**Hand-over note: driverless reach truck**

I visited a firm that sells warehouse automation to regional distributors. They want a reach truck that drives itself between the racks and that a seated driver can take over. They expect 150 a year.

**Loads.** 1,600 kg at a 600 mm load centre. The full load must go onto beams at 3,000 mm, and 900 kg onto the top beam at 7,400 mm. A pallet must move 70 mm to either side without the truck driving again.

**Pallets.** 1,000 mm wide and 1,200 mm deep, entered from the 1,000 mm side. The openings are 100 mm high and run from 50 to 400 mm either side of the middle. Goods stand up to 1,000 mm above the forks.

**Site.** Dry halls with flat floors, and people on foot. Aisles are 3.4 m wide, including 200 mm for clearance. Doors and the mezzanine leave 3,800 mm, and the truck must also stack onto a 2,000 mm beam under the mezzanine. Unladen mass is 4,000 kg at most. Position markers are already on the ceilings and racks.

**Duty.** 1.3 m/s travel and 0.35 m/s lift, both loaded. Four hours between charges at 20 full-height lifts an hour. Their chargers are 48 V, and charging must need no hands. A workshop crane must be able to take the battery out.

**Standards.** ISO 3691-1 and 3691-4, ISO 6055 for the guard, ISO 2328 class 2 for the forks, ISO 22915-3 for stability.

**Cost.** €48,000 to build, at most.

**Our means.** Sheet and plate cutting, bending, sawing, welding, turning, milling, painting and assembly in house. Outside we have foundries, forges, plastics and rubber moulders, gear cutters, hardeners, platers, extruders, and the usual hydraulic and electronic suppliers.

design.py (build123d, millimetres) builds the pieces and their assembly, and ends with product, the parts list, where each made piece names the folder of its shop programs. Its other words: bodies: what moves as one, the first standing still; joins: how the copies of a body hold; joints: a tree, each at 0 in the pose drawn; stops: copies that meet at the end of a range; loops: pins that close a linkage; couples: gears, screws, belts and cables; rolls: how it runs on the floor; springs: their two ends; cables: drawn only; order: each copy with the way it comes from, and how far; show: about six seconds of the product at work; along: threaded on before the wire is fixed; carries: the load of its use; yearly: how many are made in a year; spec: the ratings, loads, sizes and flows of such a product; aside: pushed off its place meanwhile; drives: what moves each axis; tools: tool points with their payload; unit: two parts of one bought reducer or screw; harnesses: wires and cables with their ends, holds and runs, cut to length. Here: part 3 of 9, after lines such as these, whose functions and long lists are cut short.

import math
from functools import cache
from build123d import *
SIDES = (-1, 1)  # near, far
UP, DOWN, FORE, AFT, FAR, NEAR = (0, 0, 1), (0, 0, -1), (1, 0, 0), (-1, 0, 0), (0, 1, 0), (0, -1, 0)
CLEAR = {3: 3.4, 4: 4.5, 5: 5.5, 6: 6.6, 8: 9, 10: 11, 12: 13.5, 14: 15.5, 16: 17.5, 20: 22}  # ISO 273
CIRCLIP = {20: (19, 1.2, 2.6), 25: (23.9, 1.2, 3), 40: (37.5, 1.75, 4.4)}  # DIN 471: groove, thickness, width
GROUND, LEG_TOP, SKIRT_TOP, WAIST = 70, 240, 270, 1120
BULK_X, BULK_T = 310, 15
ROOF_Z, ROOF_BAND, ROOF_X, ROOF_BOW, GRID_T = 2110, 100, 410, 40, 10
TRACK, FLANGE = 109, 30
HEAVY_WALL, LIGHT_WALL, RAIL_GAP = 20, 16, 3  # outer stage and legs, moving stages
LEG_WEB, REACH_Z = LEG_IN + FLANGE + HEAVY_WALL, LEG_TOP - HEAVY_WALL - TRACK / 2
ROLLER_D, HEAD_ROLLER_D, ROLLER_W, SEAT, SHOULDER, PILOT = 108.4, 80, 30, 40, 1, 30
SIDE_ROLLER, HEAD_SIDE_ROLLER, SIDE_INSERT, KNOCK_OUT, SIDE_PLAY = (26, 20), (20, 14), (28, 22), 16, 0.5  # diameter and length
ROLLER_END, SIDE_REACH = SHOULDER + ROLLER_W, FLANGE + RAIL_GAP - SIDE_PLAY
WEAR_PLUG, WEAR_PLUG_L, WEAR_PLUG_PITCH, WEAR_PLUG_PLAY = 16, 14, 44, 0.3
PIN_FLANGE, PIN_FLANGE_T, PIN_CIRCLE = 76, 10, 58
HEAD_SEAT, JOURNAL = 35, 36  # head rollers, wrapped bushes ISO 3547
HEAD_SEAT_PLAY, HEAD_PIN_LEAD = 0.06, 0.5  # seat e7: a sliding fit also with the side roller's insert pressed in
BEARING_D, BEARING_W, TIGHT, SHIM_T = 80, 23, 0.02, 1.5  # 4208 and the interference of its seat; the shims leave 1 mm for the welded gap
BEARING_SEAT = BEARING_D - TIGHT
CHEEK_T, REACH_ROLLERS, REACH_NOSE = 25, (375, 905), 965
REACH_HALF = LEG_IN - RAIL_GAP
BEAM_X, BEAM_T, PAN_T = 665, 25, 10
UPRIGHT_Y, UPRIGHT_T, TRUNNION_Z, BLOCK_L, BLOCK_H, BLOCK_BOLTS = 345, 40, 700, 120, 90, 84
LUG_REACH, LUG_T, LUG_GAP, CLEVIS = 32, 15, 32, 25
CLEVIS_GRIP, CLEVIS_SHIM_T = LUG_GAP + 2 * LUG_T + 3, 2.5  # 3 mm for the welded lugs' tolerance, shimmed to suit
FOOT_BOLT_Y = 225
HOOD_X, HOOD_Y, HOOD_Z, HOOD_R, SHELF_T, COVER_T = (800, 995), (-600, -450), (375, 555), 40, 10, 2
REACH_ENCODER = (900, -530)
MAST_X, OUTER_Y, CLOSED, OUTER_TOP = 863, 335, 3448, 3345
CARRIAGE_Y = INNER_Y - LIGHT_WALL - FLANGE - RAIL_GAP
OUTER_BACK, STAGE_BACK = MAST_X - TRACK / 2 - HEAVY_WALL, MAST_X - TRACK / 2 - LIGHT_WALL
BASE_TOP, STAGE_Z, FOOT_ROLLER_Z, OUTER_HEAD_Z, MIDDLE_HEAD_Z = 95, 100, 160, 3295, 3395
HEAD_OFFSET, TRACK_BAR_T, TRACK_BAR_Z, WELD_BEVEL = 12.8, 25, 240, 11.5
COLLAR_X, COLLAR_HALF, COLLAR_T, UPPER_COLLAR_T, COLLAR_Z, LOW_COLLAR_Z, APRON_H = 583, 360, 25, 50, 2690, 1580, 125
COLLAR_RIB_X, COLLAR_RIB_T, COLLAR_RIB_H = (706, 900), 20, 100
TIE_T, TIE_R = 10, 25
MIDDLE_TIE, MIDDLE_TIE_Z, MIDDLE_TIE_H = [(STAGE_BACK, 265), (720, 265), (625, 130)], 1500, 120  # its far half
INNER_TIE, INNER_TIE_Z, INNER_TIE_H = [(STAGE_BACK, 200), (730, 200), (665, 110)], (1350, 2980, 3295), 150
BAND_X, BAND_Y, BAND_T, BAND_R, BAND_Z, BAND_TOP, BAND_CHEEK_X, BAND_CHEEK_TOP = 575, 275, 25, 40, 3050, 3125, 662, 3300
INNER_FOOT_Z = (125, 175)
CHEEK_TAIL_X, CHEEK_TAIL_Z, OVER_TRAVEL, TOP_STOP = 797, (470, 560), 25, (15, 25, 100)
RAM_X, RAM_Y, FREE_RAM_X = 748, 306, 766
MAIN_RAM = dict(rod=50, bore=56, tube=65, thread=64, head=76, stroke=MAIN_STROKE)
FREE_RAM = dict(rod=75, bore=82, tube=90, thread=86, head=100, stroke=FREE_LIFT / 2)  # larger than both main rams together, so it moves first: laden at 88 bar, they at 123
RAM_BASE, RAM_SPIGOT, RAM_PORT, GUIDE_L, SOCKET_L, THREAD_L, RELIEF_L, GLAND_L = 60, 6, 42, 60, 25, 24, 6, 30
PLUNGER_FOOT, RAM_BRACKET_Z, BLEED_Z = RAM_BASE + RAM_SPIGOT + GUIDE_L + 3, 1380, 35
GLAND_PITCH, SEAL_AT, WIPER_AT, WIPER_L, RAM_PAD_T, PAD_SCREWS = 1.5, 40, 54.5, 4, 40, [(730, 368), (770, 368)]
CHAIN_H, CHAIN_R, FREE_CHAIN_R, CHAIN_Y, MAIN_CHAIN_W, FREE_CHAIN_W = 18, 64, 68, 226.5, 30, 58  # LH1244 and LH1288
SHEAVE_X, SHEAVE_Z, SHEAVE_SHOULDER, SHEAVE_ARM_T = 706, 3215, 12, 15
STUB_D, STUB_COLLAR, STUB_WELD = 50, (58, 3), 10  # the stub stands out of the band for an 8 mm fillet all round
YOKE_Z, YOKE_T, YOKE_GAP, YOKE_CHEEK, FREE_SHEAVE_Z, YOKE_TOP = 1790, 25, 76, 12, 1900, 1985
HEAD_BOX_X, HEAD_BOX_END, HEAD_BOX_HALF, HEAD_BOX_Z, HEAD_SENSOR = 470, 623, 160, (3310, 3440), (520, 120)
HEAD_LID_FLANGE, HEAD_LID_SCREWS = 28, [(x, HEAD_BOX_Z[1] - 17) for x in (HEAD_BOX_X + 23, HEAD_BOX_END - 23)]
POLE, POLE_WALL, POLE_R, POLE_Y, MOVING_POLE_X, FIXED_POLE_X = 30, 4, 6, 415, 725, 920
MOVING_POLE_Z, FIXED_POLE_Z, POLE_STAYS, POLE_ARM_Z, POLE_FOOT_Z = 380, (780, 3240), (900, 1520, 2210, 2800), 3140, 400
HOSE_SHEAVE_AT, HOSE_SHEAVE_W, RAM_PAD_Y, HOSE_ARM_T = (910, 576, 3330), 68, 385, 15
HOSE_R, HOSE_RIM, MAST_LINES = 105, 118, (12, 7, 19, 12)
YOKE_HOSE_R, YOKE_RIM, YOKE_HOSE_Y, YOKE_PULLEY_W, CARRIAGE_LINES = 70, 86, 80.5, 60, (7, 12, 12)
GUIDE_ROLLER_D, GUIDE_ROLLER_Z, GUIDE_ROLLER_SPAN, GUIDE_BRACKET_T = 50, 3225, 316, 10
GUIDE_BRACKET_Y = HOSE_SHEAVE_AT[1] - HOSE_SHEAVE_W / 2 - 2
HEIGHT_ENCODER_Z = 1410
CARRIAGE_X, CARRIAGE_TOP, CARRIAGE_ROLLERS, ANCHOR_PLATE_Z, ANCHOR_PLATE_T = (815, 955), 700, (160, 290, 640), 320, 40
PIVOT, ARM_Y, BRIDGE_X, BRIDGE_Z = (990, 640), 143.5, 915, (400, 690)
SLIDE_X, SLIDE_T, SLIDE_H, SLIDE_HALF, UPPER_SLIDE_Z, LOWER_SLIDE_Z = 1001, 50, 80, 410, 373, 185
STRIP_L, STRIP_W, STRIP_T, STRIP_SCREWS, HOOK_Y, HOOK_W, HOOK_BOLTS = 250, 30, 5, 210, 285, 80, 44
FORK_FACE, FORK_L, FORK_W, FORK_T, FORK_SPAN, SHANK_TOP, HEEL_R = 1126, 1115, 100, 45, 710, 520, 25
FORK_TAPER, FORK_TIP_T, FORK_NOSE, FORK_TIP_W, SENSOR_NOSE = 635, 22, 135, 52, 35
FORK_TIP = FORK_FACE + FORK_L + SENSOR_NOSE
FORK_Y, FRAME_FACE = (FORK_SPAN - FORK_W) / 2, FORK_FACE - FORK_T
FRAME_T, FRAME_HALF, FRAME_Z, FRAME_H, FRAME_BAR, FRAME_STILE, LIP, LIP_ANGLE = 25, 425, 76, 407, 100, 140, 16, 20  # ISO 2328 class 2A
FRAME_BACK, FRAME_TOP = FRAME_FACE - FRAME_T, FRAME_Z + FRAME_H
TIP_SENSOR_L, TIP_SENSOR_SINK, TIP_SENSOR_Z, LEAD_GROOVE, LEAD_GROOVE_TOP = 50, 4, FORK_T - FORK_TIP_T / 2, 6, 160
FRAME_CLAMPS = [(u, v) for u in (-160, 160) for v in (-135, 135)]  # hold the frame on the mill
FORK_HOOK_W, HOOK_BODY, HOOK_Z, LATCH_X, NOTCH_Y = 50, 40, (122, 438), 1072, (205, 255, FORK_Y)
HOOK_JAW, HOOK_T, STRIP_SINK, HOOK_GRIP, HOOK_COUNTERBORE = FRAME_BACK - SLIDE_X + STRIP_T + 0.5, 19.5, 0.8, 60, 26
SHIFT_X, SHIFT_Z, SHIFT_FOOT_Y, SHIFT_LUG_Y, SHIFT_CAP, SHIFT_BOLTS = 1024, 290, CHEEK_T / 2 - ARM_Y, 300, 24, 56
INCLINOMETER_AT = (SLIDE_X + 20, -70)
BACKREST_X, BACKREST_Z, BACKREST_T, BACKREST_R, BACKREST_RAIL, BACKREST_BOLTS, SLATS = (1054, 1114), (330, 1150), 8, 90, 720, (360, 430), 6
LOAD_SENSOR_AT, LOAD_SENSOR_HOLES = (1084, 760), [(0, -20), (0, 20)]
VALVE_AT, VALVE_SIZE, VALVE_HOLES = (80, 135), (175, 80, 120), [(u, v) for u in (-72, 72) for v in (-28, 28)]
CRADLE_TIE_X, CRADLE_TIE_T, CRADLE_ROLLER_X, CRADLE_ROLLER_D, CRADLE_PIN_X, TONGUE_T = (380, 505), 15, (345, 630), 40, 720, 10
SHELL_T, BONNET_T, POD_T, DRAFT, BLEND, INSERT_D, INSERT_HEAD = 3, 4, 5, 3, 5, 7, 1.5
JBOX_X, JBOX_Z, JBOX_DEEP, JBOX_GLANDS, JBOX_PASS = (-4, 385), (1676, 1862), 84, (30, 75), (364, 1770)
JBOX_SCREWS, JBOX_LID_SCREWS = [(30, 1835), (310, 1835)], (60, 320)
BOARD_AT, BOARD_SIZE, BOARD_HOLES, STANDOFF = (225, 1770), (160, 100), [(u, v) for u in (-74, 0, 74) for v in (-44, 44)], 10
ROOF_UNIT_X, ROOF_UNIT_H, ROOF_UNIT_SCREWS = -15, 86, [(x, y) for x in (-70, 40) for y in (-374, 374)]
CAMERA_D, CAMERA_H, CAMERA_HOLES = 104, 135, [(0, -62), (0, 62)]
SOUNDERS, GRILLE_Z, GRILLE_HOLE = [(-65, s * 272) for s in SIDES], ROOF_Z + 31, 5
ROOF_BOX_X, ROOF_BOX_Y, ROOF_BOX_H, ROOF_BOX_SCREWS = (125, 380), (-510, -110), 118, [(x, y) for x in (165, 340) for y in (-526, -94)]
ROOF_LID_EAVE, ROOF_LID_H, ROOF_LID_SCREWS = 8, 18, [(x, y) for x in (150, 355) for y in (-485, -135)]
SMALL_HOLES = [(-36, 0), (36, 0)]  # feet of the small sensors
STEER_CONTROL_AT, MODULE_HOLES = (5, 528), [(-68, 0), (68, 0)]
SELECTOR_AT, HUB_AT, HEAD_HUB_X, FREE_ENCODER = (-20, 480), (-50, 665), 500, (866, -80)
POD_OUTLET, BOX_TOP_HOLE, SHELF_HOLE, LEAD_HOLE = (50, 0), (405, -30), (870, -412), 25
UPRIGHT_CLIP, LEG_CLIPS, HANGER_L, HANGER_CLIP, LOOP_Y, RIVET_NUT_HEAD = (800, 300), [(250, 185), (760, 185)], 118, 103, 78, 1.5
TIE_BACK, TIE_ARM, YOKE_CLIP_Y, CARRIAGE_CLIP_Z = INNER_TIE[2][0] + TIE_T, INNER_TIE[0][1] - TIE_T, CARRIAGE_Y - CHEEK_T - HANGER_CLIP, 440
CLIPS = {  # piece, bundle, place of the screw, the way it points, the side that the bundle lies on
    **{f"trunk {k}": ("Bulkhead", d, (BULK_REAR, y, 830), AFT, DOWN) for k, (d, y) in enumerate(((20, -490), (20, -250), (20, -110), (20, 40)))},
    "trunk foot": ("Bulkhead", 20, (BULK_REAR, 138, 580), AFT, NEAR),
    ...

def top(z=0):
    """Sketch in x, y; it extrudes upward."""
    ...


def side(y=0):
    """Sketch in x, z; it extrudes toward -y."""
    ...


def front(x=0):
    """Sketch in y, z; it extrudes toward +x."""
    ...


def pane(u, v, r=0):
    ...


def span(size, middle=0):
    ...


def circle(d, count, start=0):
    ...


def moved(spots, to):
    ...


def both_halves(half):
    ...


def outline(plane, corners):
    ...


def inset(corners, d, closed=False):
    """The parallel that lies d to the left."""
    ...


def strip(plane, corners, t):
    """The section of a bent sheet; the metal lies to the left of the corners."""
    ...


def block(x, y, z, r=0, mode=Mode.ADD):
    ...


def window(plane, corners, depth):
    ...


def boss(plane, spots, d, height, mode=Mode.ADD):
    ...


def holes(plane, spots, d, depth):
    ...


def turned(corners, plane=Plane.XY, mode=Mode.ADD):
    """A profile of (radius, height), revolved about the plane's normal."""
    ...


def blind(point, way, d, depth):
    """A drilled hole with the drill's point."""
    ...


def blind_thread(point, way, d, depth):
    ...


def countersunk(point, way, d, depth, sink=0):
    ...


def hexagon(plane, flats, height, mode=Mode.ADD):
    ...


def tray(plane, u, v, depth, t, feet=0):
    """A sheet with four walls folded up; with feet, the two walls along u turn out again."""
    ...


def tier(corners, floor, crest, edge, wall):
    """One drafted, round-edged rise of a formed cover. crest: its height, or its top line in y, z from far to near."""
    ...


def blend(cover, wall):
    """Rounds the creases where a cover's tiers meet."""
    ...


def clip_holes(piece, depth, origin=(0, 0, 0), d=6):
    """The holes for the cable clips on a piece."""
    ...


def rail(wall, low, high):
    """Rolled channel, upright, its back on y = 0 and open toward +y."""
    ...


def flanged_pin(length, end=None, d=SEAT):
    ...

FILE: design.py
def make_junction_box():
    with BuildPart() as box:
        tray(side(), JBOX_X, JBOX_Z, JBOX_DEEP - 4, COVER_T)
        holes(side(), JBOX_SCREWS, CLEAR[5], COVER_T)
        holes(side(), moved(BOARD_HOLES, BOARD_AT), 4.2, COVER_T)
        window(side(), pane(span(22, JBOX_PASS[0] - 1), span(70, JBOX_PASS[1]), 10), COVER_T)
        holes(top(JBOX_Z[0]), [(x, -34) for x in JBOX_GLANDS], 22.3, COVER_T)
        holes(top(JBOX_Z[0]), [(x, 16 - JBOX_DEEP) for x in JBOX_LID_SCREWS], 3.2, JBOX_Z[1] - JBOX_Z[0])
    return box.part


def make_junction_lid():
    low, high, face = JBOX_Z[0] - COVER_T, JBOX_Z[1] + COVER_T, -JBOX_DEEP - 1
    with BuildPart() as lid:
        extrude(strip(front(JBOX_X[0]), [(face + 27, high), (face, high, 4), (face, low, 4), (face + 27, low)], COVER_T), JBOX_X[1] - JBOX_X[0])
        holes(top(low), [(x, 16 - JBOX_DEEP) for x in JBOX_LID_SCREWS], CLEAR[4], high - low)
        holes(side(face), [(sum(JBOX_X) / 2, JBOX_Z[1] - 24)], 22.3, -COVER_T)
    return lid.part


def make_lid_lock():
    with BuildPart() as lock:  # without its cam: four screws hold the lid
        turned([(0, -14), (11, -14), (11, 0), (0, 0)])
        block(span(28), span(36), (0, 5), 4)
        block(span(2), span(12), (2, 5), mode=Mode.SUBTRACT)
    return lock.part


def make_interface_board():
    with BuildPart() as board:
        block(span(BOARD_SIZE[0]), span(BOARD_SIZE[1]), (0, 1.6))
        holes(top(), BOARD_HOLES, 3.2, 1.6)
    return board.part


@cache
def roof_unit_body(wall):
    with BuildPart() as cover:
        add(tier(pane(span(170, ROOF_UNIT_X), span(724), 40), ROOF_Z, ROOF_Z + ROOF_UNIT_H - 4, 24, wall))
        add(tier([(ROOF_UNIT_X + x, y, 30) for x, y in both_halves([(112, 110), (60, 175), (-60, 175), (-112, 110)])], ROOF_Z, ROOF_Z + ROOF_UNIT_H, 9, wall))
        blend(cover, wall)
    return cover.part


def make_roof_unit_cover():
    with BuildPart() as cover:
        add(roof_unit_body(0))
        block(span(240, ROOF_UNIT_X), span(772), (ROOF_Z, ROOF_Z + SHELL_T))
        add(roof_unit_body(SHELL_T), mode=Mode.SUBTRACT)
        split(bisect_by=top(ROOF_Z))
        holes(top(ROOF_Z), ROOF_UNIT_SCREWS, CLEAR[5], SHELL_T)
        holes(top(ROOF_Z + ROOF_UNIT_H), [(ROOF_UNIT_X, 0)], CAMERA_D + 2, -SHELL_T)
        for x, y in SOUNDERS:
            holes(front(x), moved([(0, 0), *circle(20, 6), *circle(40, 12)], (y, GRILLE_Z)), GRILLE_HOLE, -40)
    return cover.part


def make_roof_box():
    with BuildPart() as box:
        tray(Plane((0, 0, ROOF_Z + ROOF_BOX_H), FORE, DOWN), ROOF_BOX_X, (-ROOF_BOX_Y[1], -ROOF_BOX_Y[0]), ROOF_BOX_H, COVER_T, feet=26)
        holes(top(ROOF_Z), ROOF_BOX_SCREWS, CLEAR[5], COVER_T)
        window(top(ROOF_Z + ROOF_BOX_H - COVER_T), pane(*((a + 45, b - 45) for a, b in (ROOF_BOX_X, ROOF_BOX_Y)), 12), COVER_T)
        holes(top(ROOF_Z + ROOF_BOX_H), ROOF_LID_SCREWS, 3.2, -COVER_T)
    return box.part


def make_roof_lid():
    (rear, fore), (near, far), eave, high = ROOF_BOX_X, ROOF_BOX_Y, ROOF_LID_EAVE, ROOF_Z + ROOF_BOX_H + COVER_T
    with BuildPart() as lid:
        tray(Plane((0, 0, high), FORE, DOWN), (rear - eave, fore + eave), (-far - eave, eave - near), ROOF_LID_H, COVER_T)
        holes(top(high), ROOF_LID_SCREWS, CLEAR[4], -COVER_T)
    return lid.part


# Reach carriage


def make_reach_cheek():
    with BuildPart() as cheek:
        extrude(outline(side(CHEEK_T / 2), pane((BULK_X, REACH_NOSE), (GROUND, LEG_TOP), 15)), CHEEK_T)
        holes(side(CHEEK_T / 2), [(x, REACH_Z) for x in REACH_ROLLERS], SEAT, CHEEK_T)
        blind((CRADLE_PIN_X, 0, LEG_TOP), DOWN, 12.5, 20)
    return cheek.part


def make_reach_beam():
    face = front(BEAM_X)
    with BuildPart() as beam:
        extrude(outline(face, pane(span(2 * (REACH_HALF - CHEEK_T)), (GROUND - 10, LEG_TOP))), BEAM_T)
        holes(face, [(s * RAM_Y, BASE_TOP + RAM_PORT) for s in SIDES], 36, BEAM_T)
        holes(face, [(s * FOOT_BOLT_Y, (GROUND + BASE_TOP) / 2) for s in SIDES], CLEAR[12], BEAM_T)
        holes(face, moved(VALVE_HOLES, VALVE_AT), 8, BEAM_T)
    return beam.part


def make_reach_pan():
    half = REACH_HALF - CHEEK_T
    with BuildPart() as pan:  # stiffens the carriage and bears the hose loop
        extrude(outline(top(GROUND), both_halves([(BULK_X + 20, half), (BEAM_X, half), (BEAM_X, FOOT_BOLT_Y + 25), (BEAM_X - 90, FOOT_BOLT_Y + 25, 12),
                                                  (BEAM_X - 90, FOOT_BOLT_Y - 25, 12), (BEAM_X, FOOT_BOLT_Y - 25)])), PAN_T)
    return pan.part


def make_reach_upright():
    seat, (rear, fore) = TRUNNION_Z - BLOCK_H / 2, span(BLOCK_L, MAST_X)
    with BuildPart() as upright:
        extrude(outline(side(UPRIGHT_T / 2), [(BEAM_X + BEAM_T, GROUND), (fore, GROUND), (fore, seat), (rear, seat), (BEAM_X + BEAM_T, LEG_TOP)]), UPRIGHT_T)
        for x in span(BLOCK_BOLTS, MAST_X):
            blind_thread((x, 0, seat), DOWN, 16, 34)
        holes(side(UPRIGHT_T / 2), [UPRIGHT_CLIP], 6, UPRIGHT_T)
    return upright.part


def make_reach_web():
    with BuildPart() as web:
        extrude(outline(front(MAST_X + BLOCK_L / 2 - 20), pane(span(REACH_HALF - CHEEK_T - UPRIGHT_Y - UPRIGHT_T), (GROUND, LEG_TOP))), 20)
    return web.part


def stub(shoulder, width, pilot, length, collar=()):
    """A sheave's seat with its circlip groove; its pilot is welded into a reamed bore."""
    r, groove, seat = SEAT / 2, CIRCLIP[SEAT][0] / 2, shoulder + width
    slot, end = CIRCLIP[SEAT][1] + 0.1, seat + 6
    with BuildPart() as pin:
        turned([(0, -length), (pilot / 2 - 1, -length), (pilot / 2 - 0.02, 1 - length), (pilot / 2 - 0.02, 0), *(collar or [(STUB_D / 2, 0)]), (STUB_D / 2, shoulder), (r, shoulder), (r, seat),
                (groove, seat), (groove, seat + slot), (r, seat + slot), (r, end - 0.3), (r - 0.3, end), (0, end)])
    return pin.part


def make_sheave_stub():
    d, t = STUB_COLLAR
    return stub(SHEAVE_SHOULDER, BEARING_W, STUB_D, BAND_T + STUB_WELD, [(d / 2, 0), (d / 2, t), (STUB_D / 2, t + (d - STUB_D) / 2)])


def side_roller_pocket(size):
    d, w = size
    block(span(w + 0.4), span(d + 1), (SIDE_REACH - d - 0.5, ROLLER_END), mode=Mode.SUBTRACT)
    boss(front(-w / 2 - 1), [(0, SIDE_REACH - d / 2)], d / 2 - 0.1, w + 2)


def make_roller_pin():
    r = SEAT / 2 - 0.02
    with BuildPart() as pin:  # of a combined bearing: the main roller runs on the rail's flange, the side roller on its web
        turned([(0, -LIGHT_WALL), (r - 1, -LIGHT_WALL), (r, 1 - LIGHT_WALL), (r, 0), (28, 0), (28, ROLLER_END), (0, ROLLER_END)])
        side_roller_pocket(SIDE_ROLLER)
    return pin.part


def make_side_insert():
    with BuildPart() as insert:
        boss(top(ROLLER_END), [(0, 0)], SIDE_INSERT[0] + 0.04, -SIDE_INSERT[1])
        side_roller_pocket(HEAD_SIDE_ROLLER)
    return insert.part


def side_roller(size):
    d, w = size
    with BuildPart() as roller:
        turned(both_halves([(d / 4, w / 2), (d / 2, w / 2, 1)]))
    return roller.part


def make_clevis_pin():
    r, groove, grip = CLEVIS / 2 - 0.05, CIRCLIP[CLEVIS][0] / 2, CLEVIS_GRIP
    slot = CIRCLIP[CLEVIS][1] + 0.1
    with BuildPart() as pin:
        turned([(0, -5), (15, -5), (16, -4), (16, 0), (r, 0), (r, grip), (groove, grip), (groove, grip + slot), (r, grip + slot), (r, grip + 4), (r - 1, grip + 5), (0, grip + 5)])
    return pin.part


def make_mast_block():
    with BuildPart() as housing:
        block(span(BLOCK_L), span(UPRIGHT_T), span(BLOCK_H))
        holes(side(UPRIGHT_T / 2), [(0, 0)], SEAT, UPRIGHT_T)
        holes(top(-BLOCK_H / 2), [(x, 0) for x in span(BLOCK_BOLTS)], CLEAR[16], BLOCK_H)
    return housing.part


def make_trunnion():
    r, collar = JOURNAL / 2 - 0.03, UPRIGHT_Y - OUTER_Y
    with BuildPart() as pin:
        turned([(0, -HEAVY_WALL), (PILOT / 2 - 1, -HEAVY_WALL), (PILOT / 2 - 0.02, 1 - HEAVY_WALL), (PILOT / 2 - 0.02, 0), (29, 0), (29, collar), (r, collar),
                (r, collar + UPRIGHT_T), (r - 1, collar + UPRIGHT_T + 1), (0, collar + UPRIGHT_T + 1)])
    return pin.part


def hood_path():
    return [(HOOD_Y[1], HOOD_Z[0]), (HOOD_Y[1], HOOD_Z[1], HOOD_R), (HOOD_Y[0], HOOD_Z[1], HOOD_R), (HOOD_Y[0], HOOD_Z[0] - SHELF_T - 4)]

def make_encoder_shelf():
    edge, root = HOOD_Y[0] + COVER_T, -UPRIGHT_Y - UPRIGHT_T
    with BuildPart() as shelf:
        extrude(outline(top(HOOD_Z[0] - SHELF_T), [(HOOD_X[0], edge), (HOOD_X[1], edge), (HOOD_X[1], HOOD_Y[1]), (MAST_X + 55, root), (HOOD_X[0], root)]), SHELF_T)
        holes(top(HOOD_Z[0]), moved(SMALL_HOLES, REACH_ENCODER), 5, -SHELF_T)
        holes(top(HOOD_Z[0]), [(REACH_ENCODER[0], REACH_ENCODER[1] + 45), SHELF_HOLE], LEAD_HOLE, -SHELF_T)
        for x in (HOOD_X[0] + 25, HOOD_X[1] - 25):
            blind_thread((x, edge, HOOD_Z[0] - SHELF_T / 2), FAR, 5, 12)
    return shelf.part


def make_encoder_hood():
    with BuildPart() as hood:
        extrude(strip(front(HOOD_X[0]), hood_path(), COVER_T), HOOD_X[1] - HOOD_X[0])
        holes(side(HOOD_Y[0]), [(x, HOOD_Z[0] - SHELF_T / 2) for x in (HOOD_X[0] + 25, HOOD_X[1] - 25)], CLEAR[5], -COVER_T)
    return hood.part


def make_hood_end():
    corners = inset(hood_path(), COVER_T)
    with BuildPart() as end:
        extrude(outline(front(), [*corners[:3], (corners[3][0], HOOD_Z[0])]), COVER_T)
        window(front(), [(REACH_ENCODER[1] + y, HOOD_Z[0] + z, r) for y, z, r in ((-3, 0, 0), (3, 0, 0), (3, 56, 2.5), (-3, 56, 2.5))], COVER_T)  # for the wire
    return end.part


# Mast stages


def pin_seat(face, spot, depth, d=SEAT):
    holes(face, [spot], d, depth)
    holes(face, moved(circle(PIN_CIRCLE, 4, 45), spot), 8, depth)


def head_seat(wall, z, s):
    """Takes the head roller's pin, and in the rear flange the two wear plugs that back the track bar."""
    pin_seat(side(wall), (-s * HEAD_OFFSET, z), wall)
    holes(front(s * TRACK / 2), [(wall + FLANGE / 2 - 1, level) for level in span(WEAR_PLUG_PITCH, z)], WEAR_PLUG, s * wall)


def outer_rail(s):
    with BuildPart() as upright:
        rail(HEAVY_WALL, BASE_TOP, OUTER_TOP)
        head_seat(HEAVY_WALL, OUTER_HEAD_Z, s)
        holes(side(HEAVY_WALL), [(0, TRUNNION_Z)], PILOT, HEAVY_WALL)
        if s < 0:
            holes(side(HEAVY_WALL), moved(SMALL_HOLES, (0, HEIGHT_ENCODER_Z)), 5, HEAVY_WALL)
            clip_holes("Near outer rail", HEAVY_WALL, (MAST_X, -OUTER_Y, 0))
    return upright.part


def make_near_outer_rail():
    return outer_rail(-1)


def make_far_outer_rail():
    return outer_rail(1)


def middle_rail(s):
    with BuildPart() as upright:
        rail(LIGHT_WALL, STAGE_Z, CLOSED)
        head_seat(LIGHT_WALL, MIDDLE_HEAD_Z, s)
        holes(side(LIGHT_WALL), [(0, FOOT_ROLLER_Z)], SEAT, LIGHT_WALL)
    return upright.part


def make_near_middle_rail():
    return middle_rail(-1)


def make_far_middle_rail():
    return middle_rail(1)


def make_inner_rail():
    with BuildPart() as upright:
        rail(LIGHT_WALL, STAGE_Z, CLOSED)
        holes(side(LIGHT_WALL), [(0, FOOT_ROLLER_Z)], SEAT, LIGHT_WALL)
    return upright.part


def make_track_bar():
    """Bevelled from both sides for a K butt weld (ISO 9692-1) through its whole thickness and length. The weld fills both bevels;
    it is ground flush on the roller's side and the wear plugs' side and tested by ultrasound, and the rail is straightened after it."""
    half = TRACK_BAR_T / 2
    with BuildPart() as bar:  # the third flange of a rolled J section, welded on
        extrude(outline(front(TRACK_BAR_Z), both_halves([(0, half - WELD_BEVEL), (WELD_BEVEL, half), (FLANGE, half)])), CLOSED - TRACK_BAR_Z)
    return bar.part


def head_pin(wall):
    """Its thinner end takes the side roller's insert in its bore, and slides into the head roller by hand, greased like the tracks.
    The roller is shut in between the pin's shoulder and the next stage's web."""
    pilot, seat, step, tip, (d, deep) = SEAT / 2 - 0.01, (HEAD_SEAT - HEAD_SEAT_PLAY) / 2, wall + SHOULDER, wall + ROLLER_END, SIDE_INSERT
    return flanged_pin(tip, [(pilot, step - HEAD_PIN_LEAD), (pilot - HEAD_PIN_LEAD, step), (seat, step), (seat, tip - 1), (seat - 1, tip),
                             (d / 2, tip), (d / 2, tip - deep), (KNOCK_OUT / 2, tip - deep)])


def make_outer_head_pin():
    return head_pin(HEAVY_WALL)


def make_middle_head_pin():
    return head_pin(LIGHT_WALL)


def make_mast_base():
    rear, t = BEAM_X + BEAM_T, BASE_TOP - GROUND
    with BuildPart() as base:
        extrude(outline(top(GROUND), both_halves([(rear, UPRIGHT_Y - 2), (945, UPRIGHT_Y - 2), (945, 180), (820, 180, 30)])), t)
        holes(top(GROUND), [(RAM_X, s * RAM_Y) for s in SIDES], CLEAR[12], t)
        for s in SIDES:
            blind_thread((rear, s * FOOT_BOLT_Y, GROUND + t / 2), FORE, 12, 24)
    return base.part


def collar_back():
    return [(COLLAR_X, 250, 40), (690, COLLAR_HALF, 40)]


def collar(nose, t):
    """Ties the outer rails and steadies the rams; the moving stages pass inside it."""
    (_, arm), (knee, _), (back, waist) = MIDDLE_TIE
    inside = [(OUTER_BACK, OUTER_Y), (OUTER_BACK, arm + 4), (knee - 3, arm + 4), (back - 5, waist + 2)]
    extrude(outline(top(), both_halves([*collar_back(), (nose, COLLAR_HALF), (nose, OUTER_Y), *inside])), t)
    holes(top(), [(RAM_X, s * RAM_Y) for s in SIDES], MAIN_RAM["tube"] + 3, t)
    window(top(), pane(span(44, RAM_X), span(2 * RAM_Y)), t)


def make_upper_collar():
    with BuildPart() as plate:
        collar(942, UPPER_COLLAR_T)
        holes(top(), [(SHEAVE_X - CHAIN_R, s * CHAIN_Y) for s in SIDES], CLEAR[20], UPPER_COLLAR_T)
    return plate.part


def make_collar_rib():
    rear, fore = COLLAR_RIB_X
    with BuildPart() as rib:  # carries the chain's pull past the ram's hole
        extrude(outline(side(COLLAR_RIB_T / 2), [(rear, 0), (rear, -COLLAR_RIB_H / 2), (rear + 30, -COLLAR_RIB_H, 15), (OUTER_BACK + 30, -COLLAR_RIB_H, 15), (fore, -20), (fore, 0)]), COLLAR_RIB_T)
    return rib.part


def make_lower_collar():
    with BuildPart() as plate:
        collar(OUTER_BACK + 15, COLLAR_T)
    return plate.part


def make_collar_apron():
    with BuildPart() as apron:
        extrude(outline(front(COLLAR_X + 8), [(-250, 0), (-250, -APRON_H, 15), (-190, -APRON_H, 15), (-130, -45, 40), (130, -45, 40), (190, -APRON_H, 15), (250, -APRON_H, 15), (250, 0)]), 20)
    return apron.part


def tie(half, height):
    extrude(strip(top(), both_halves([half[0], *((x, y, TIE_R) for x, y in half[1:])]), TIE_T), height)


def make_middle_tie():
    with BuildPart() as plate:
        tie(MIDDLE_TIE, MIDDLE_TIE_H)
    return plate.part


def make_inner_tie():
    with BuildPart() as plate:
        tie(INNER_TIE, INNER_TIE_H)
    return plate.part


def make_head_band():
    with BuildPart() as plate:  # band and sheave cheeks are one plate, so that no weld carries the twist between ram and chain
        extrude(strip(top(BAND_Z), both_halves([(STAGE_BACK, BAND_Y), (BAND_X, BAND_Y, BAND_R + BAND_T)]), BAND_T), BAND_CHEEK_TOP - BAND_Z)
        window(side(BAND_Y), [(BAND_X, BAND_TOP), (BAND_CHEEK_X, BAND_TOP, 20), (BAND_CHEEK_X, BAND_CHEEK_TOP, 40), (STAGE_BACK, BAND_CHEEK_TOP), (STAGE_BACK, CLOSED), (BAND_X, CLOSED)], 2 * BAND_Y)
        holes(side(BAND_Y), [(SHEAVE_X, SHEAVE_Z)], STUB_D, 2 * BAND_Y)
    return plate.part


def make_middle_foot():
    arm = MIDDLE_TIE[0][1]
    with BuildPart() as foot:
        extrude(outline(top(STAGE_Z), both_halves([(700, arm - 35), (725, arm), (STAGE_BACK, arm), (STAGE_BACK, 30), (FREE_RAM_X - 22, 30, 15)])), 20)
    return foot.part


def make_inner_foot():
    low, high = INNER_FOOT_Z
    with BuildPart() as foot:
        extrude(outline(top(low), both_halves([(700, 165), (738, 203), (738, 248), (STAGE_BACK, 248), (STAGE_BACK, 70), (FREE_RAM_X + FREE_RAM["tube"] / 2, 50)])), high - low)
        holes(top(low), [(SHEAVE_X + CHAIN_R, s * CHAIN_Y) for s in SIDES], 20, high - low)
        holes(top(low), [(FREE_RAM_X, 0)], CLEAR[12], high - low)
    return foot.part


def make_carriage_stop():
    with BuildPart() as stop:  # on the rail's rear flange, over the tail of the carriage's cheek
        block((STAGE_BACK, STAGE_BACK + TOP_STOP[0]), span(TOP_STOP[1]), (0, TOP_STOP[2]))
    return stop.part


def make_wire_anchor():
    with BuildPart() as bar:  # holds the end of the carriage encoder's wire
        block((TIE_BACK, FREE_ENCODER[0] + 15), span(30), (0, SHELF_T))
        holes(top(), [(FREE_ENCODER[0], 0)], 6, SHELF_T)
    return bar.part


def make_ram_pad():
    face = top(-RAM_PAD_T / 2)
    with BuildPart() as pad:
        extrude(outline(face, [(690, BAND_Y), (OUTER_BACK - 3, BAND_Y), (OUTER_BACK - 3, RAM_PAD_Y), (712, RAM_PAD_Y)]), RAM_PAD_T)
        holes(face, [(RAM_X, RAM_Y)], CLEAR[16], RAM_PAD_T)
        holes(face, PAD_SCREWS, 8, RAM_PAD_T)
    return pad.part


def make_hose_sheave_arm():
    (x, _, z), root = HOSE_SHEAVE_AT, OUTER_BACK - 3
    with BuildPart() as arm:
        extrude(outline(side(RAM_PAD_Y), [(root, BAND_TOP), (root + 45, BAND_TOP, 20), (x + 55, z + 40, 30), (x - 25, z + 40, 30), (root + 8, BAND_TOP + RAM_PAD_T), (root, BAND_TOP + RAM_PAD_T)]), SHEAVE_ARM_T)
        holes(side(RAM_PAD_Y), [(x, z)], PILOT, SHEAVE_ARM_T)
    return arm.part


def make_hose_sheave_stub():
    return stub(HOSE_SHEAVE_AT[1] - RAM_PAD_Y - (HOSE_SHEAVE_W + 1) / 2, HOSE_SHEAVE_W + 1, PILOT, SHEAVE_ARM_T)


def hose_grooves(lines):
    """Place and diameter of each line."""
    return [(sum(lines[:k]) + (d - sum(lines)) / 2, d) for k, d in enumerate(lines)]


def hose_pulley_half(r, rim, lines, width):
    tread = sum(lines) / 2 + 4.5
    return [(SEAT / 2 + 0.15, width / 2), (32, width / 2), (32, tread + 4), (rim, tread + 4), (rim, tread), (r - 2.5, tread)]


def hose_pulley(r, rim, lines, width):
    with BuildPart() as pulley:  # a groove for each line
        turned(both_halves(hose_pulley_half(r, rim, lines, width)))
        for z, d in hose_grooves(lines):
            with Locations((0, 0, z)):
                Torus(r, d / 2, mode=Mode.SUBTRACT)
    return pulley.part


def make_hose_sheave():
    return hose_pulley(HOSE_R, HOSE_RIM, MAST_LINES, HOSE_SHEAVE_W)


def make_guide_bracket():
    (x, _, z), face = HOSE_SHEAVE_AT, side(GUIDE_BRACKET_Y)
    rear, fore = span(GUIDE_ROLLER_SPAN + 36, x)
    with BuildPart() as bracket:  # comes off the stub to let the inner stage out
        extrude(outline(face, [(rear, GUIDE_ROLLER_Z - 18, 12), (fore, GUIDE_ROLLER_Z - 18, 12), (fore, GUIDE_ROLLER_Z + 18, 12), (x + 40, GUIDE_ROLLER_Z + 18, 20), (x + 40, z + 40, 30),
                               (x - 40, z + 40, 30), (x - 40, GUIDE_ROLLER_Z + 18, 20), (rear, GUIDE_ROLLER_Z + 18, 12)]), GUIDE_BRACKET_T)
        holes(face, [(x, z)], 50.2, GUIDE_BRACKET_T)
        holes(front(x - 40), [(GUIDE_BRACKET_Y - GUIDE_BRACKET_T / 2, z)], 6, 80)
        holes(face, [(u, GUIDE_ROLLER_Z) for u in span(GUIDE_ROLLER_SPAN, x)], 10, GUIDE_BRACKET_T)
    return bracket.part


def make_guide_axle():
    with BuildPart() as axle:
        turned([(0, -GUIDE_BRACKET_T), (5, -GUIDE_BRACKET_T), (5, 0), (10, 0), (10, 3.8), (6, 3.8), (6, HOSE_SHEAVE_W + 0.2), (0, HOSE_SHEAVE_W + 0.2)])
        hexagon(top(HOSE_SHEAVE_W + 0.2), 17, 6)
    return axle.part


def make_guide_roller():
    with BuildPart() as roller:  # keeps the hoses on their sheave
        turned([(6.1, 4), (GUIDE_ROLLER_D / 2, 4, 3), (GUIDE_ROLLER_D / 2, HOSE_SHEAVE_W, 3), (6.1, HOSE_SHEAVE_W)])
    return roller.part


def make_pole_guide():
    with BuildPart() as guide:  # the clips and the hose's hanger pass outside it
        block((MOVING_POLE_X - 32, OUTER_BACK - 3), (350, POLE_Y + 2), (0, 12), 6)
        window(top(), pane(span(POLE + 2, MOVING_POLE_X), span(POLE + 2, POLE_Y)), 12)
        holes(top(), PAD_SCREWS, CLEAR[8], 12)
    return guide.part


def make_ram_bracket():
    with BuildPart() as bracket:
        extrude(outline(top(), both_halves([(INNER_TIE[2][0] + TIE_T, 70), (730, 63), (FREE_RAM_X + 20, 63)])), COLLAR_T)
        holes(top(), [(FREE_RAM_X, 0)], FREE_RAM["tube"] + 1, COLLAR_T)
        holes(top(), [(FREE_RAM_X - FREE_CHAIN_R, 0)], CLEAR[20], COLLAR_T)
    return bracket.part


def pole(name, x, low, high):
    with BuildPart() as tube:
        block(span(POLE, x), span(POLE, POLE_Y), (low, high), POLE_R)
        block(span(POLE - 2 * POLE_WALL, x), span(POLE - 2 * POLE_WALL, POLE_Y), (low, high), POLE_R - POLE_WALL, Mode.SUBTRACT)
        clip_holes(name, RIVET_NUT_HEAD + POLE_WALL, d=9)
    return tube.part


def make_fixed_pole():
    return pole("Fixed pole", FIXED_POLE_X, *FIXED_POLE_Z)


def make_moving_pole():
    return pole("Moving pole", MOVING_POLE_X, MOVING_POLE_Z, HEAD_BOX_Z[0])


def hose_arm(clip, root):
    """Holds the hoses under their sheave."""
    (x, y, z), face = CLIPS[clip][2], POLE_Y + POLE / 2
    with BuildPart() as arm:
        extrude(outline(top(z - HOSE_ARM_T / 2), [(root, face), (root + 30, face), (x, y - 30, 20), (x, y + 50), (x - 25, y + 50), (x - 25, y - 25, 20)]), HOSE_ARM_T)
        blind_thread((x, y, z), AFT, 6, 12)
    return arm.part


def make_pole_arm():
    return hose_arm("pole arm", FIXED_POLE_X - POLE / 2)


def make_foot_arm():
    return hose_arm("pole foot", MOVING_POLE_X - 3)


def make_pole_stay():
    with BuildPart() as stay:
        extrude(outline(top(), [(FIXED_POLE_X - 80, OUTER_Y), (FIXED_POLE_X + POLE / 2, OUTER_Y), (FIXED_POLE_X + POLE / 2, POLE_Y - POLE / 2), (FIXED_POLE_X - POLE / 2, POLE_Y - POLE / 2)]), SHELF_T)
    return stay.part


def head_box_screws():
    return [(x, s) for s in SIDES for x in (HEAD_BOX_X + 75, INNER_TIE[2][0] - 65)]


def make_head_shelf():
    back, half, low = INNER_TIE[2][0], HEAD_BOX_HALF - COVER_T, HEAD_BOX_Z[0]
    with BuildPart() as shelf:
        extrude(outline(top(low), [(HEAD_BOX_X + COVER_T, -half, 4), (back, -half), (back, 150), (MOVING_POLE_X + 20, 270), (MOVING_POLE_X + 20, POLE_Y + POLE / 2),
                                   (MOVING_POLE_X - 50, POLE_Y + POLE / 2), (back - 40, 260), (back - 40, half), (HEAD_BOX_X + COVER_T, half, 4)]), SHELF_T)
        for s in SIDES:
            window(top(low), [(back, s * 70), (back, s * 125), (back - 40, s * 125, 15), (back - 40, s * 70, 15)], SHELF_T)  # for the hoses
            holes(top(low), moved(SMALL_HOLES, (HEAD_SENSOR[0], s * HEAD_SENSOR[1])), 5, SHELF_T)
        for x, s in head_box_screws():
            blind_thread((x, s * half, low + SHELF_T / 2), (0, -s, 0), 5, 12)
        holes(top(low), [(HEAD_HUB_X, y) for y, _ in MODULE_HOLES], 6, SHELF_T)
    return shelf.part


def make_head_box():
    low, high = HEAD_BOX_Z
    walls = [(HEAD_BOX_END, HEAD_BOX_HALF), (HEAD_BOX_X, HEAD_BOX_HALF, 2 * COVER_T), (HEAD_BOX_X, -HEAD_BOX_HALF, 2 * COVER_T), (HEAD_BOX_END, -HEAD_BOX_HALF)]
    with BuildPart() as box:  # open toward the mast
        extrude(strip(top(low - 4), walls, COVER_T), high - low + 4)
        for s in SIDES:
            window(front(HEAD_BOX_X), pane(span(30, s * HEAD_SENSOR[1]), (low + 28, low + 92), 4), COVER_T)
        holes(side(HEAD_BOX_HALF), [(x, low + SHELF_T / 2) for x, _ in head_box_screws()[:2]], CLEAR[5], 2 * HEAD_BOX_HALF)
        holes(side(HEAD_BOX_HALF), HEAD_LID_SCREWS, CLEAR[4], 2 * HEAD_BOX_HALF)
    return box.part


def make_head_lid():
    half, high, start = HEAD_BOX_HALF - COVER_T, HEAD_BOX_Z[1], HEAD_BOX_X + 2 * COVER_T
    with BuildPart() as lid:
        extrude(strip(front(start), [(half, high - HEAD_LID_FLANGE), (half, high, 2 * COVER_T), (-half, high, 2 * COVER_T), (-half, high - HEAD_LID_FLANGE)], COVER_T), HEAD_BOX_END - start)
        holes(side(half), HEAD_LID_SCREWS, 3.2, 2 * half)
    return lid.part


def make_loop_hanger():
    with BuildPart() as lug:  # carries a hose clip
        block((0, HANGER_L), span(30), (0, SHELF_T))
        holes(top(), [(HANGER_CLIP, 0)], 6, SHELF_T)
    return lug.part


# Lift rams, sheaves


def gland_seat(ram):
    """Height of the gland's lower face, which stops the plunger, above the ram's foot."""
    return RAM_BASE + RAM_SPIGOT + GUIDE_L + ram["stroke"]


def ram_base_outline(ram):
    r, spigot, high = ram["tube"] / 2, ram["bore"] / 2 - 0.1, RAM_BASE + RAM_SPIGOT
    return [(0, 0), (r - 1, 0), (r, 1), (r, RAM_BASE), (spigot, RAM_BASE), (spigot, high - 1), (spigot - 1, high), (0, high)]


def ram_base(ram):
    r, high = ram["tube"] / 2, RAM_BASE + RAM_SPIGOT
    with BuildPart() as base:
        turned(ram_base_outline(ram))
        blind_thread((0, 0, 0), UP, 12, 18)
        blind((-15, 0, high), DOWN, 11, high - RAM_PORT)
        blind_thread((-r, 0, RAM_PORT), FORE, 18, r - 13)
    return base.part


def ram_tube(ram):
    with BuildPart() as tube:
        turned(pane((ram["bore"] / 2, ram["tube"] / 2), (RAM_BASE, gland_seat(ram) - 3)))
    return tube.part


def ram_sleeve(ram):
    r, tube, thread, high = ram["head"] / 2, ram["tube"] / 2 + 0.1, ram["thread"] / 2, THREAD_L + RELIEF_L
    with BuildPart() as sleeve:
        turned([(tube, -3 - SOCKET_L), (r - 1, -3 - SOCKET_L), (r, -2 - SOCKET_L), (r, high), (thread + 1, high), (thread + 0.5, high - 1.5), (thread + 0.5, THREAD_L),
                (thread, THREAD_L), (thread, -3), (tube, -3)])
    return sleeve.part


def ram_gland(ram):
    r, rod, thread, neck = ram["head"] / 2, ram["rod"] / 2, ram["thread"] / 2, THREAD_L + RELIEF_L
    bore, high = rod + 0.05, neck + GLAND_L
    with BuildPart() as gland:
        turned([(bore + 1, 0), (thread - 1.5, 0), (thread, 1.5), (thread, THREAD_L), (thread - 1.5, THREAD_L), (thread - 1.5, neck), (r, neck), (r, high - 2), (r - 2, high),
                (rod + 3, high), (rod + 3, WIPER_AT + WIPER_L), (rod + 4, WIPER_AT + WIPER_L), (rod + 4, WIPER_AT), (bore, WIPER_AT),  # the wiper snaps in behind a lip
                (bore, SEAL_AT + 8), (rod + 5, SEAL_AT + 8), (rod + 5, SEAL_AT), (bore, SEAL_AT), (bore, 1)])
        for s in SIDES:  # for a hook spanner
            blind((0, s * r, neck + 5), (0, -s, 0), 5.5, 5)
        blind_thread((-r, 0, BLEED_Z), FORE, 5, 7)  # lets the air out from under the seal
        holes(front(-r), [(0, BLEED_Z)], 2, r)
    return gland.part


def plunger(ram, length):
    with BuildPart() as rod:
        boss(top(), [(0, 0)], ram["rod"], length)
        blind_thread((0, 0, 0), UP, 16, 34)
        blind_thread((0, 0, length), DOWN, 16, 34)
    return rod.part


def ram_guide(ram):
    r, hole = ram["bore"] / 2 - 0.15, CLEAR[16] / 2
    with BuildPart() as guide:
        turned([(13, 3), (20, 3), (20, 0), (r - 1, 0), (r, 1), (r, GUIDE_L - 0.5), (r - 0.5, GUIDE_L), (15, GUIDE_L), (15, GUIDE_L + 3), (hole, GUIDE_L + 3), (hole, 21), (13, 21)])
        holes(top(), circle(41, 4, 45), 7, GUIDE_L)  # oil passes to the ring round the plunger
    return guide.part


def make_main_ram_base():
    return ram_base(MAIN_RAM)


def make_main_ram_tube():
    return ram_tube(MAIN_RAM)


def make_main_ram_sleeve():
    return ram_sleeve(MAIN_RAM)


def make_main_gland():
    return ram_gland(MAIN_RAM)


def make_main_guide():
    return ram_guide(MAIN_RAM)


def make_main_plunger():
    return plunger(MAIN_RAM, BAND_TOP - BASE_TOP - PLUNGER_FOOT)


def make_free_ram_base():
    return ram_base(FREE_RAM)


def make_free_ram_tube():
    return ram_tube(FREE_RAM)


def make_free_ram_sleeve():
    return ram_sleeve(FREE_RAM)


def make_free_gland():
    return ram_gland(FREE_RAM)


def make_free_guide():
    return ram_guide(FREE_RAM)


def make_free_plunger():
    return plunger(FREE_RAM, YOKE_Z - INNER_FOOT_Z[1] - PLUNGER_FOOT)


def sheave_rim(chain, r):
    tread, w = r - CHAIN_H / 2, chain / 2 + 1
    return [(BEARING_D / 2 + 1, w + 4), (r + 1, w + 4), (r + 2, w + 3), (r + 2, w), (tread, w)]


def make_main_sheave():
    r, w = BEARING_SEAT / 2, MAIN_CHAIN_W / 2 + 5
    with BuildPart() as sheave:
        turned([(r, w - 1), *both_halves(sheave_rim(MAIN_CHAIN_W, CHAIN_R))[:-1], (r - 4, -w), (r - 4, -BEARING_W / 2), (r, -BEARING_W / 2)])
    return sheave.part


def make_free_sheave():
    r, seat = BEARING_SEAT / 2, YOKE_GAP / 2 - 2 - BEARING_W
    with BuildPart() as sheave:
        turned(both_halves([(r - 4, seat), (r, seat), (r, FREE_CHAIN_W / 2 + 4), *sheave_rim(FREE_CHAIN_W, FREE_CHAIN_R)]))
    return sheave.part


def make_yoke_base():
    with BuildPart() as base:
        block(span(80), span(YOKE_GAP), (0, YOKE_T))
        holes(top(), [(0, 0)], CLEAR[16], YOKE_T)
    return base.part


def make_yoke_cheek():
    with BuildPart() as cheek:
        extrude(outline(side(YOKE_CHEEK / 2), [(-40, YOKE_Z), (40, YOKE_Z), (48, YOKE_Z + 60), (48, YOKE_TOP, 8), (-48, YOKE_TOP, 8), (-48, YOKE_Z + 60)]), YOKE_CHEEK)
        pin_seat(side(YOKE_CHEEK / 2), (0, FREE_SHEAVE_Z), YOKE_CHEEK)
        blind_thread((0, 0, YOKE_TOP), DOWN, 6, 12)
    return cheek.part


def make_yoke_pin():
    r, groove, seat = SEAT / 2 - 0.01, CIRCLIP[SEAT][0] / 2, YOKE_GAP + 2 * YOKE_CHEEK + YOKE_PULLEY_W + 1
    slot, tip = seat + CIRCLIP[SEAT][1] + 0.1, seat + 6
    return flanged_pin(tip, [(r, seat), (groove, seat), (groove, slot), (r, slot), (r, tip - 1), (r - 1, tip), (0, tip)])  # its bores are reamed in line in the welded yoke


def make_yoke_pulley():
    return hose_pulley(YOKE_HOSE_R, YOKE_RIM, CARRIAGE_LINES, YOKE_PULLEY_W)


def make_chain_guard():
    half, low, high, w = FREE_CHAIN_R + 16, YOKE_Z + 50, YOKE_TOP + 3, YOKE_GAP / 2 + YOKE_CHEEK + 5
    with BuildPart() as guard:
        extrude(strip(side(w), [(half, low), (half, high, 30), (-half, high, 30), (-half, low)], 3), 2 * w)
        for s in SIDES:
            window(front(-half), [(s * w, low), (s * (w - 25), low), (s * w, low + 40)], 2 * half)
        holes(top(YOKE_TOP), [(0, y) for y in span(YOKE_GAP + YOKE_CHEEK)], CLEAR[6], 3)
    return guard.part


# Fork carriage


def make_carriage_cheek():
    face, (rear, fore) = side(CHEEK_T / 2), CARRIAGE_X
    with BuildPart() as cheek:
        extrude(outline(face, [(rear, STAGE_Z, 15), (fore, STAGE_Z, 15), (fore, 540, 40), (PIVOT[0] + 48, 590, 30), (PIVOT[0] + 48, CARRIAGE_TOP, 45), (rear, CARRIAGE_TOP, 15),
                               (rear, CHEEK_TAIL_Z[1]), (CHEEK_TAIL_X, CHEEK_TAIL_Z[1]), (CHEEK_TAIL_X, CHEEK_TAIL_Z[0]), (rear, CHEEK_TAIL_Z[0] - 40)]), CHEEK_T)
        holes(face, [(MAST_X, z) for z in CARRIAGE_ROLLERS], SEAT, CHEEK_T)
        pin_seat(face, PIVOT, CHEEK_T, JOURNAL)
    return cheek.part


def make_anchor_plate():
    t = ANCHOR_PLATE_T
    with BuildPart() as plate:
        block((CARRIAGE_X[0], BRIDGE_X + 20), span(2 * (CARRIAGE_Y - CHEEK_T)), (0, t))
        block((CARRIAGE_X[0], CARRIAGE_X[0] + 4), span(130), (0, t), mode=Mode.SUBTRACT)  # passes the ram's head
        holes(top(), [(FREE_RAM_X + FREE_CHAIN_R, 0)], 20, t)
        for x, y in moved(SMALL_HOLES, FREE_ENCODER):
            blind_thread((x, y, t), DOWN, 5, 12)
    return plate.part


def make_carriage_bridge():
    with BuildPart() as plate:
        extrude(outline(front(BRIDGE_X), pane(span(2 * (CARRIAGE_Y - CHEEK_T)), BRIDGE_Z)), 20)
        holes(front(BRIDGE_X), moved(SMALL_HOLES, SELECTOR_AT) + moved(MODULE_HOLES, HUB_AT), 6, 20)
        clip_holes("Carriage bridge", 20)
    return plate.part


def make_tilt_pin():
    return flanged_pin(2 * CHEEK_T + RAIL_GAP, d=JOURNAL)


def make_tilt_arm():
    face, rear, fore, high, nose = side(CHEEK_T / 2), PIVOT[0] - 40, PIVOT[0] + 45, PIVOT[1] + 48, SLIDE_X + SLIDE_T
    lower, upper = span(SLIDE_H, LOWER_SLIDE_Z), span(SLIDE_H, UPPER_SLIDE_Z)
    with BuildPart() as arm:  # notched round both slide bars
        extrude(outline(face, [(fore, high, 40), (rear, high, 40), (rear, lower[1]), (SLIDE_X - 30, lower[0]), (SLIDE_X, lower[0]), (SLIDE_X, lower[1]), (nose, lower[1]),
                               (nose, upper[0]), (SLIDE_X, upper[0]), (SLIDE_X, upper[1]), (fore, upper[1])]), CHEEK_T)
        window(face, pane((SHIFT_X - 15, nose + 20), span(29, SHIFT_Z), 14), CHEEK_T)  # passes the shift rod
        holes(face, [(SHIFT_X, z) for z in span(SHIFT_BOLTS, SHIFT_Z)], CLEAR[12], CHEEK_T)
        holes(face, [PIVOT], SEAT, CHEEK_T)
    return arm.part


def strip_seats(upper):
    """The middle of each wear strip on a slide bar, and the way that it faces."""
    z = UPPER_SLIDE_Z + SLIDE_H / 2 if upper else LOWER_SLIDE_Z - SLIDE_H / 2
    faces = [((SLIDE_X + SLIDE_T / 2, z), UP), ((SLIDE_X, z - STRIP_W / 2), AFT)] if upper else [((SLIDE_X + SLIDE_T, z + STRIP_W / 2), FORE), ((SLIDE_X, z + STRIP_W / 2), AFT)]
    return [((x, s * HOOK_Y, z), way) for (x, z), way in faces for s in SIDES]


def slide_bar(upper):
    with BuildPart() as bar:
        block((SLIDE_X, SLIDE_X + SLIDE_T), span(2 * SLIDE_HALF), span(SLIDE_H, UPPER_SLIDE_Z if upper else LOWER_SLIDE_Z))
        for (x, y, z), way in strip_seats(upper):
            for screw in span(STRIP_SCREWS, y):
                blind_thread((x, screw, z), tuple(-Vector(way)), 5, 10)
        for y, _ in SMALL_HOLES * upper:
            blind_thread((INCLINOMETER_AT[0], INCLINOMETER_AT[1] + y, UPPER_SLIDE_Z + SLIDE_H / 2), DOWN, 5, 10)
    return bar.part


def make_upper_slide_bar():
    return slide_bar(True)


def make_lower_slide_bar():
    return slide_bar(False)


def make_wear_strip():
    with BuildPart() as pad:
        block(span(STRIP_L), span(STRIP_W), (0, STRIP_T), 3)
        for x in span(STRIP_SCREWS):
            countersunk((x, 0, STRIP_T), DOWN, 5, STRIP_T, STRIP_SINK)
    return pad.part


def make_shift_hook():
    half, deep = HOOK_BODY / 2, HOOK_JAW + HOOK_T
    with BuildPart() as hook:  # z runs back from the fork frame
        extrude(outline(front(-HOOK_W / 2), [(half, 0), (half, deep), (-3 * half, deep), (-3 * half, HOOK_JAW), (-half, HOOK_JAW), (-half, 0)]), HOOK_W)
        holes(top(), [(x, 0) for x in span(HOOK_BOLTS)], CLEAR[16], deep)
        holes(top(HOOK_GRIP), [(x, 0) for x in span(HOOK_BOLTS)], HOOK_COUNTERBORE, deep)  # the sunk heads pass the carriage's cheeks at any tilt
    return hook.part


def fork_frame_plate():
    face = front(FRAME_BACK)
    with BuildPart() as plate:
        extrude(outline(face, pane(span(2 * FRAME_HALF), (FRAME_Z, FRAME_TOP))), FRAME_T)
        window(face, pane(span(2 * (FRAME_HALF - FRAME_STILE)), (FRAME_Z + FRAME_BAR, FRAME_TOP - FRAME_BAR), 25), FRAME_T)
        for y in (s * y for s in SIDES for y in NOTCH_Y):
            window(face, pane(span(20, y), (FRAME_TOP - 12, FRAME_TOP)), FRAME_T)
    return plate.part


def make_fork_frame():
    face, bevel = front(FRAME_BACK), (FRAME_T - LIP) / math.tan(math.radians(LIP_ANGLE))
    with BuildPart() as frame:  # ISO 2328 class 2A
        add(fork_frame_plate())
        holes(face, [(y, z) for s in SIDES for y in span(HOOK_BOLTS, s * HOOK_Y) for z in HOOK_Z], 16, FRAME_T)
        holes(face, moved(FRAME_CLAMPS, (0, FRAME_Z + FRAME_H / 2)), CLEAR[6], FRAME_T)
        for s in SIDES:
            for z in BACKREST_BOLTS:
                blind_thread((FRAME_BACK + FRAME_T / 2, s * FRAME_HALF, z), (0, -s, 0), 10, 20)
            blind_thread((FRAME_BACK + FRAME_T / 2, s * MODULE_HOLES[1][0], FRAME_Z + FRAME_BAR), DOWN, 6, 12)
        for z, way in ((FRAME_Z, 1), (FRAME_TOP, -1)):
            window(side(FRAME_HALF), [(FRAME_BACK, z), (FRAME_FACE - LIP, z), (FRAME_BACK, z + way * bevel)], 2 * FRAME_HALF)
    return frame.part


def make_shift_lug():
    with BuildPart() as lug:
        block((FRAME_BACK - 55, FRAME_BACK), (SHIFT_LUG_Y, SHIFT_LUG_Y + CHEEK_T), span(70, SHIFT_Z))
        holes(side(SHIFT_LUG_Y), [(SHIFT_X, SHIFT_Z)], CLEAR[16], -CHEEK_T)
    return lug.part

def make_backrest_hoop():
    half, (low, high) = FRAME_HALF + BACKREST_T, BACKREST_Z
    with BuildPart() as hoop:
        extrude(strip(front(BACKREST_X[0]), [(half, low), (half, high, BACKREST_R), (-half, high, BACKREST_R), (-half, low)], BACKREST_T), BACKREST_X[1] - BACKREST_X[0])
        holes(side(half), [(FRAME_BACK + FRAME_T / 2, z) for z in BACKREST_BOLTS], CLEAR[10], 2 * half)
        holes(side(-FRAME_HALF), moved(LOAD_SENSOR_HOLES, LOAD_SENSOR_AT), 4, BACKREST_T)
        holes(side(-FRAME_HALF), [LOAD_SENSOR_AT], 16, BACKREST_T)
    return hoop.part


def make_backrest_rail():
    with BuildPart() as bar:
        block(BACKREST_X, span(2 * FRAME_HALF), (BACKREST_RAIL - 12, BACKREST_RAIL))
    return bar.part


def make_backrest_slat():
    with BuildPart() as slat:
        block((BACKREST_X[1] - 50, BACKREST_X[1] - 10), span(BACKREST_T), (BACKREST_RAIL, BACKREST_Z[1] - BACKREST_T))
    return slat.part


def fork_outline():
    return [(FRAME_FACE, SHANK_TOP), (FRAME_FACE, 0, HEEL_R + FORK_T), (FORK_TIP - FORK_TAPER, 0), (FORK_TIP, FORK_T - FORK_TIP_T, 3), (FORK_TIP, FORK_T, 3), (FORK_FACE, FORK_T, HEEL_R), (FORK_FACE, SHANK_TOP)]


def lead_groove():
    """The way of the tip sensor's lead, along the fork's neutral line."""
    x, z = FORK_FACE - FORK_T / 2, FORK_T / 2
    return [(x, LEAD_GROOVE_TOP), (x, z, HEEL_R + z), (FORK_TIP - FORK_TAPER, z), (FORK_TIP - FORK_NOSE - 70, TIP_SENSOR_Z), (FORK_TIP - FORK_NOSE - 10, TIP_SENSOR_Z)]
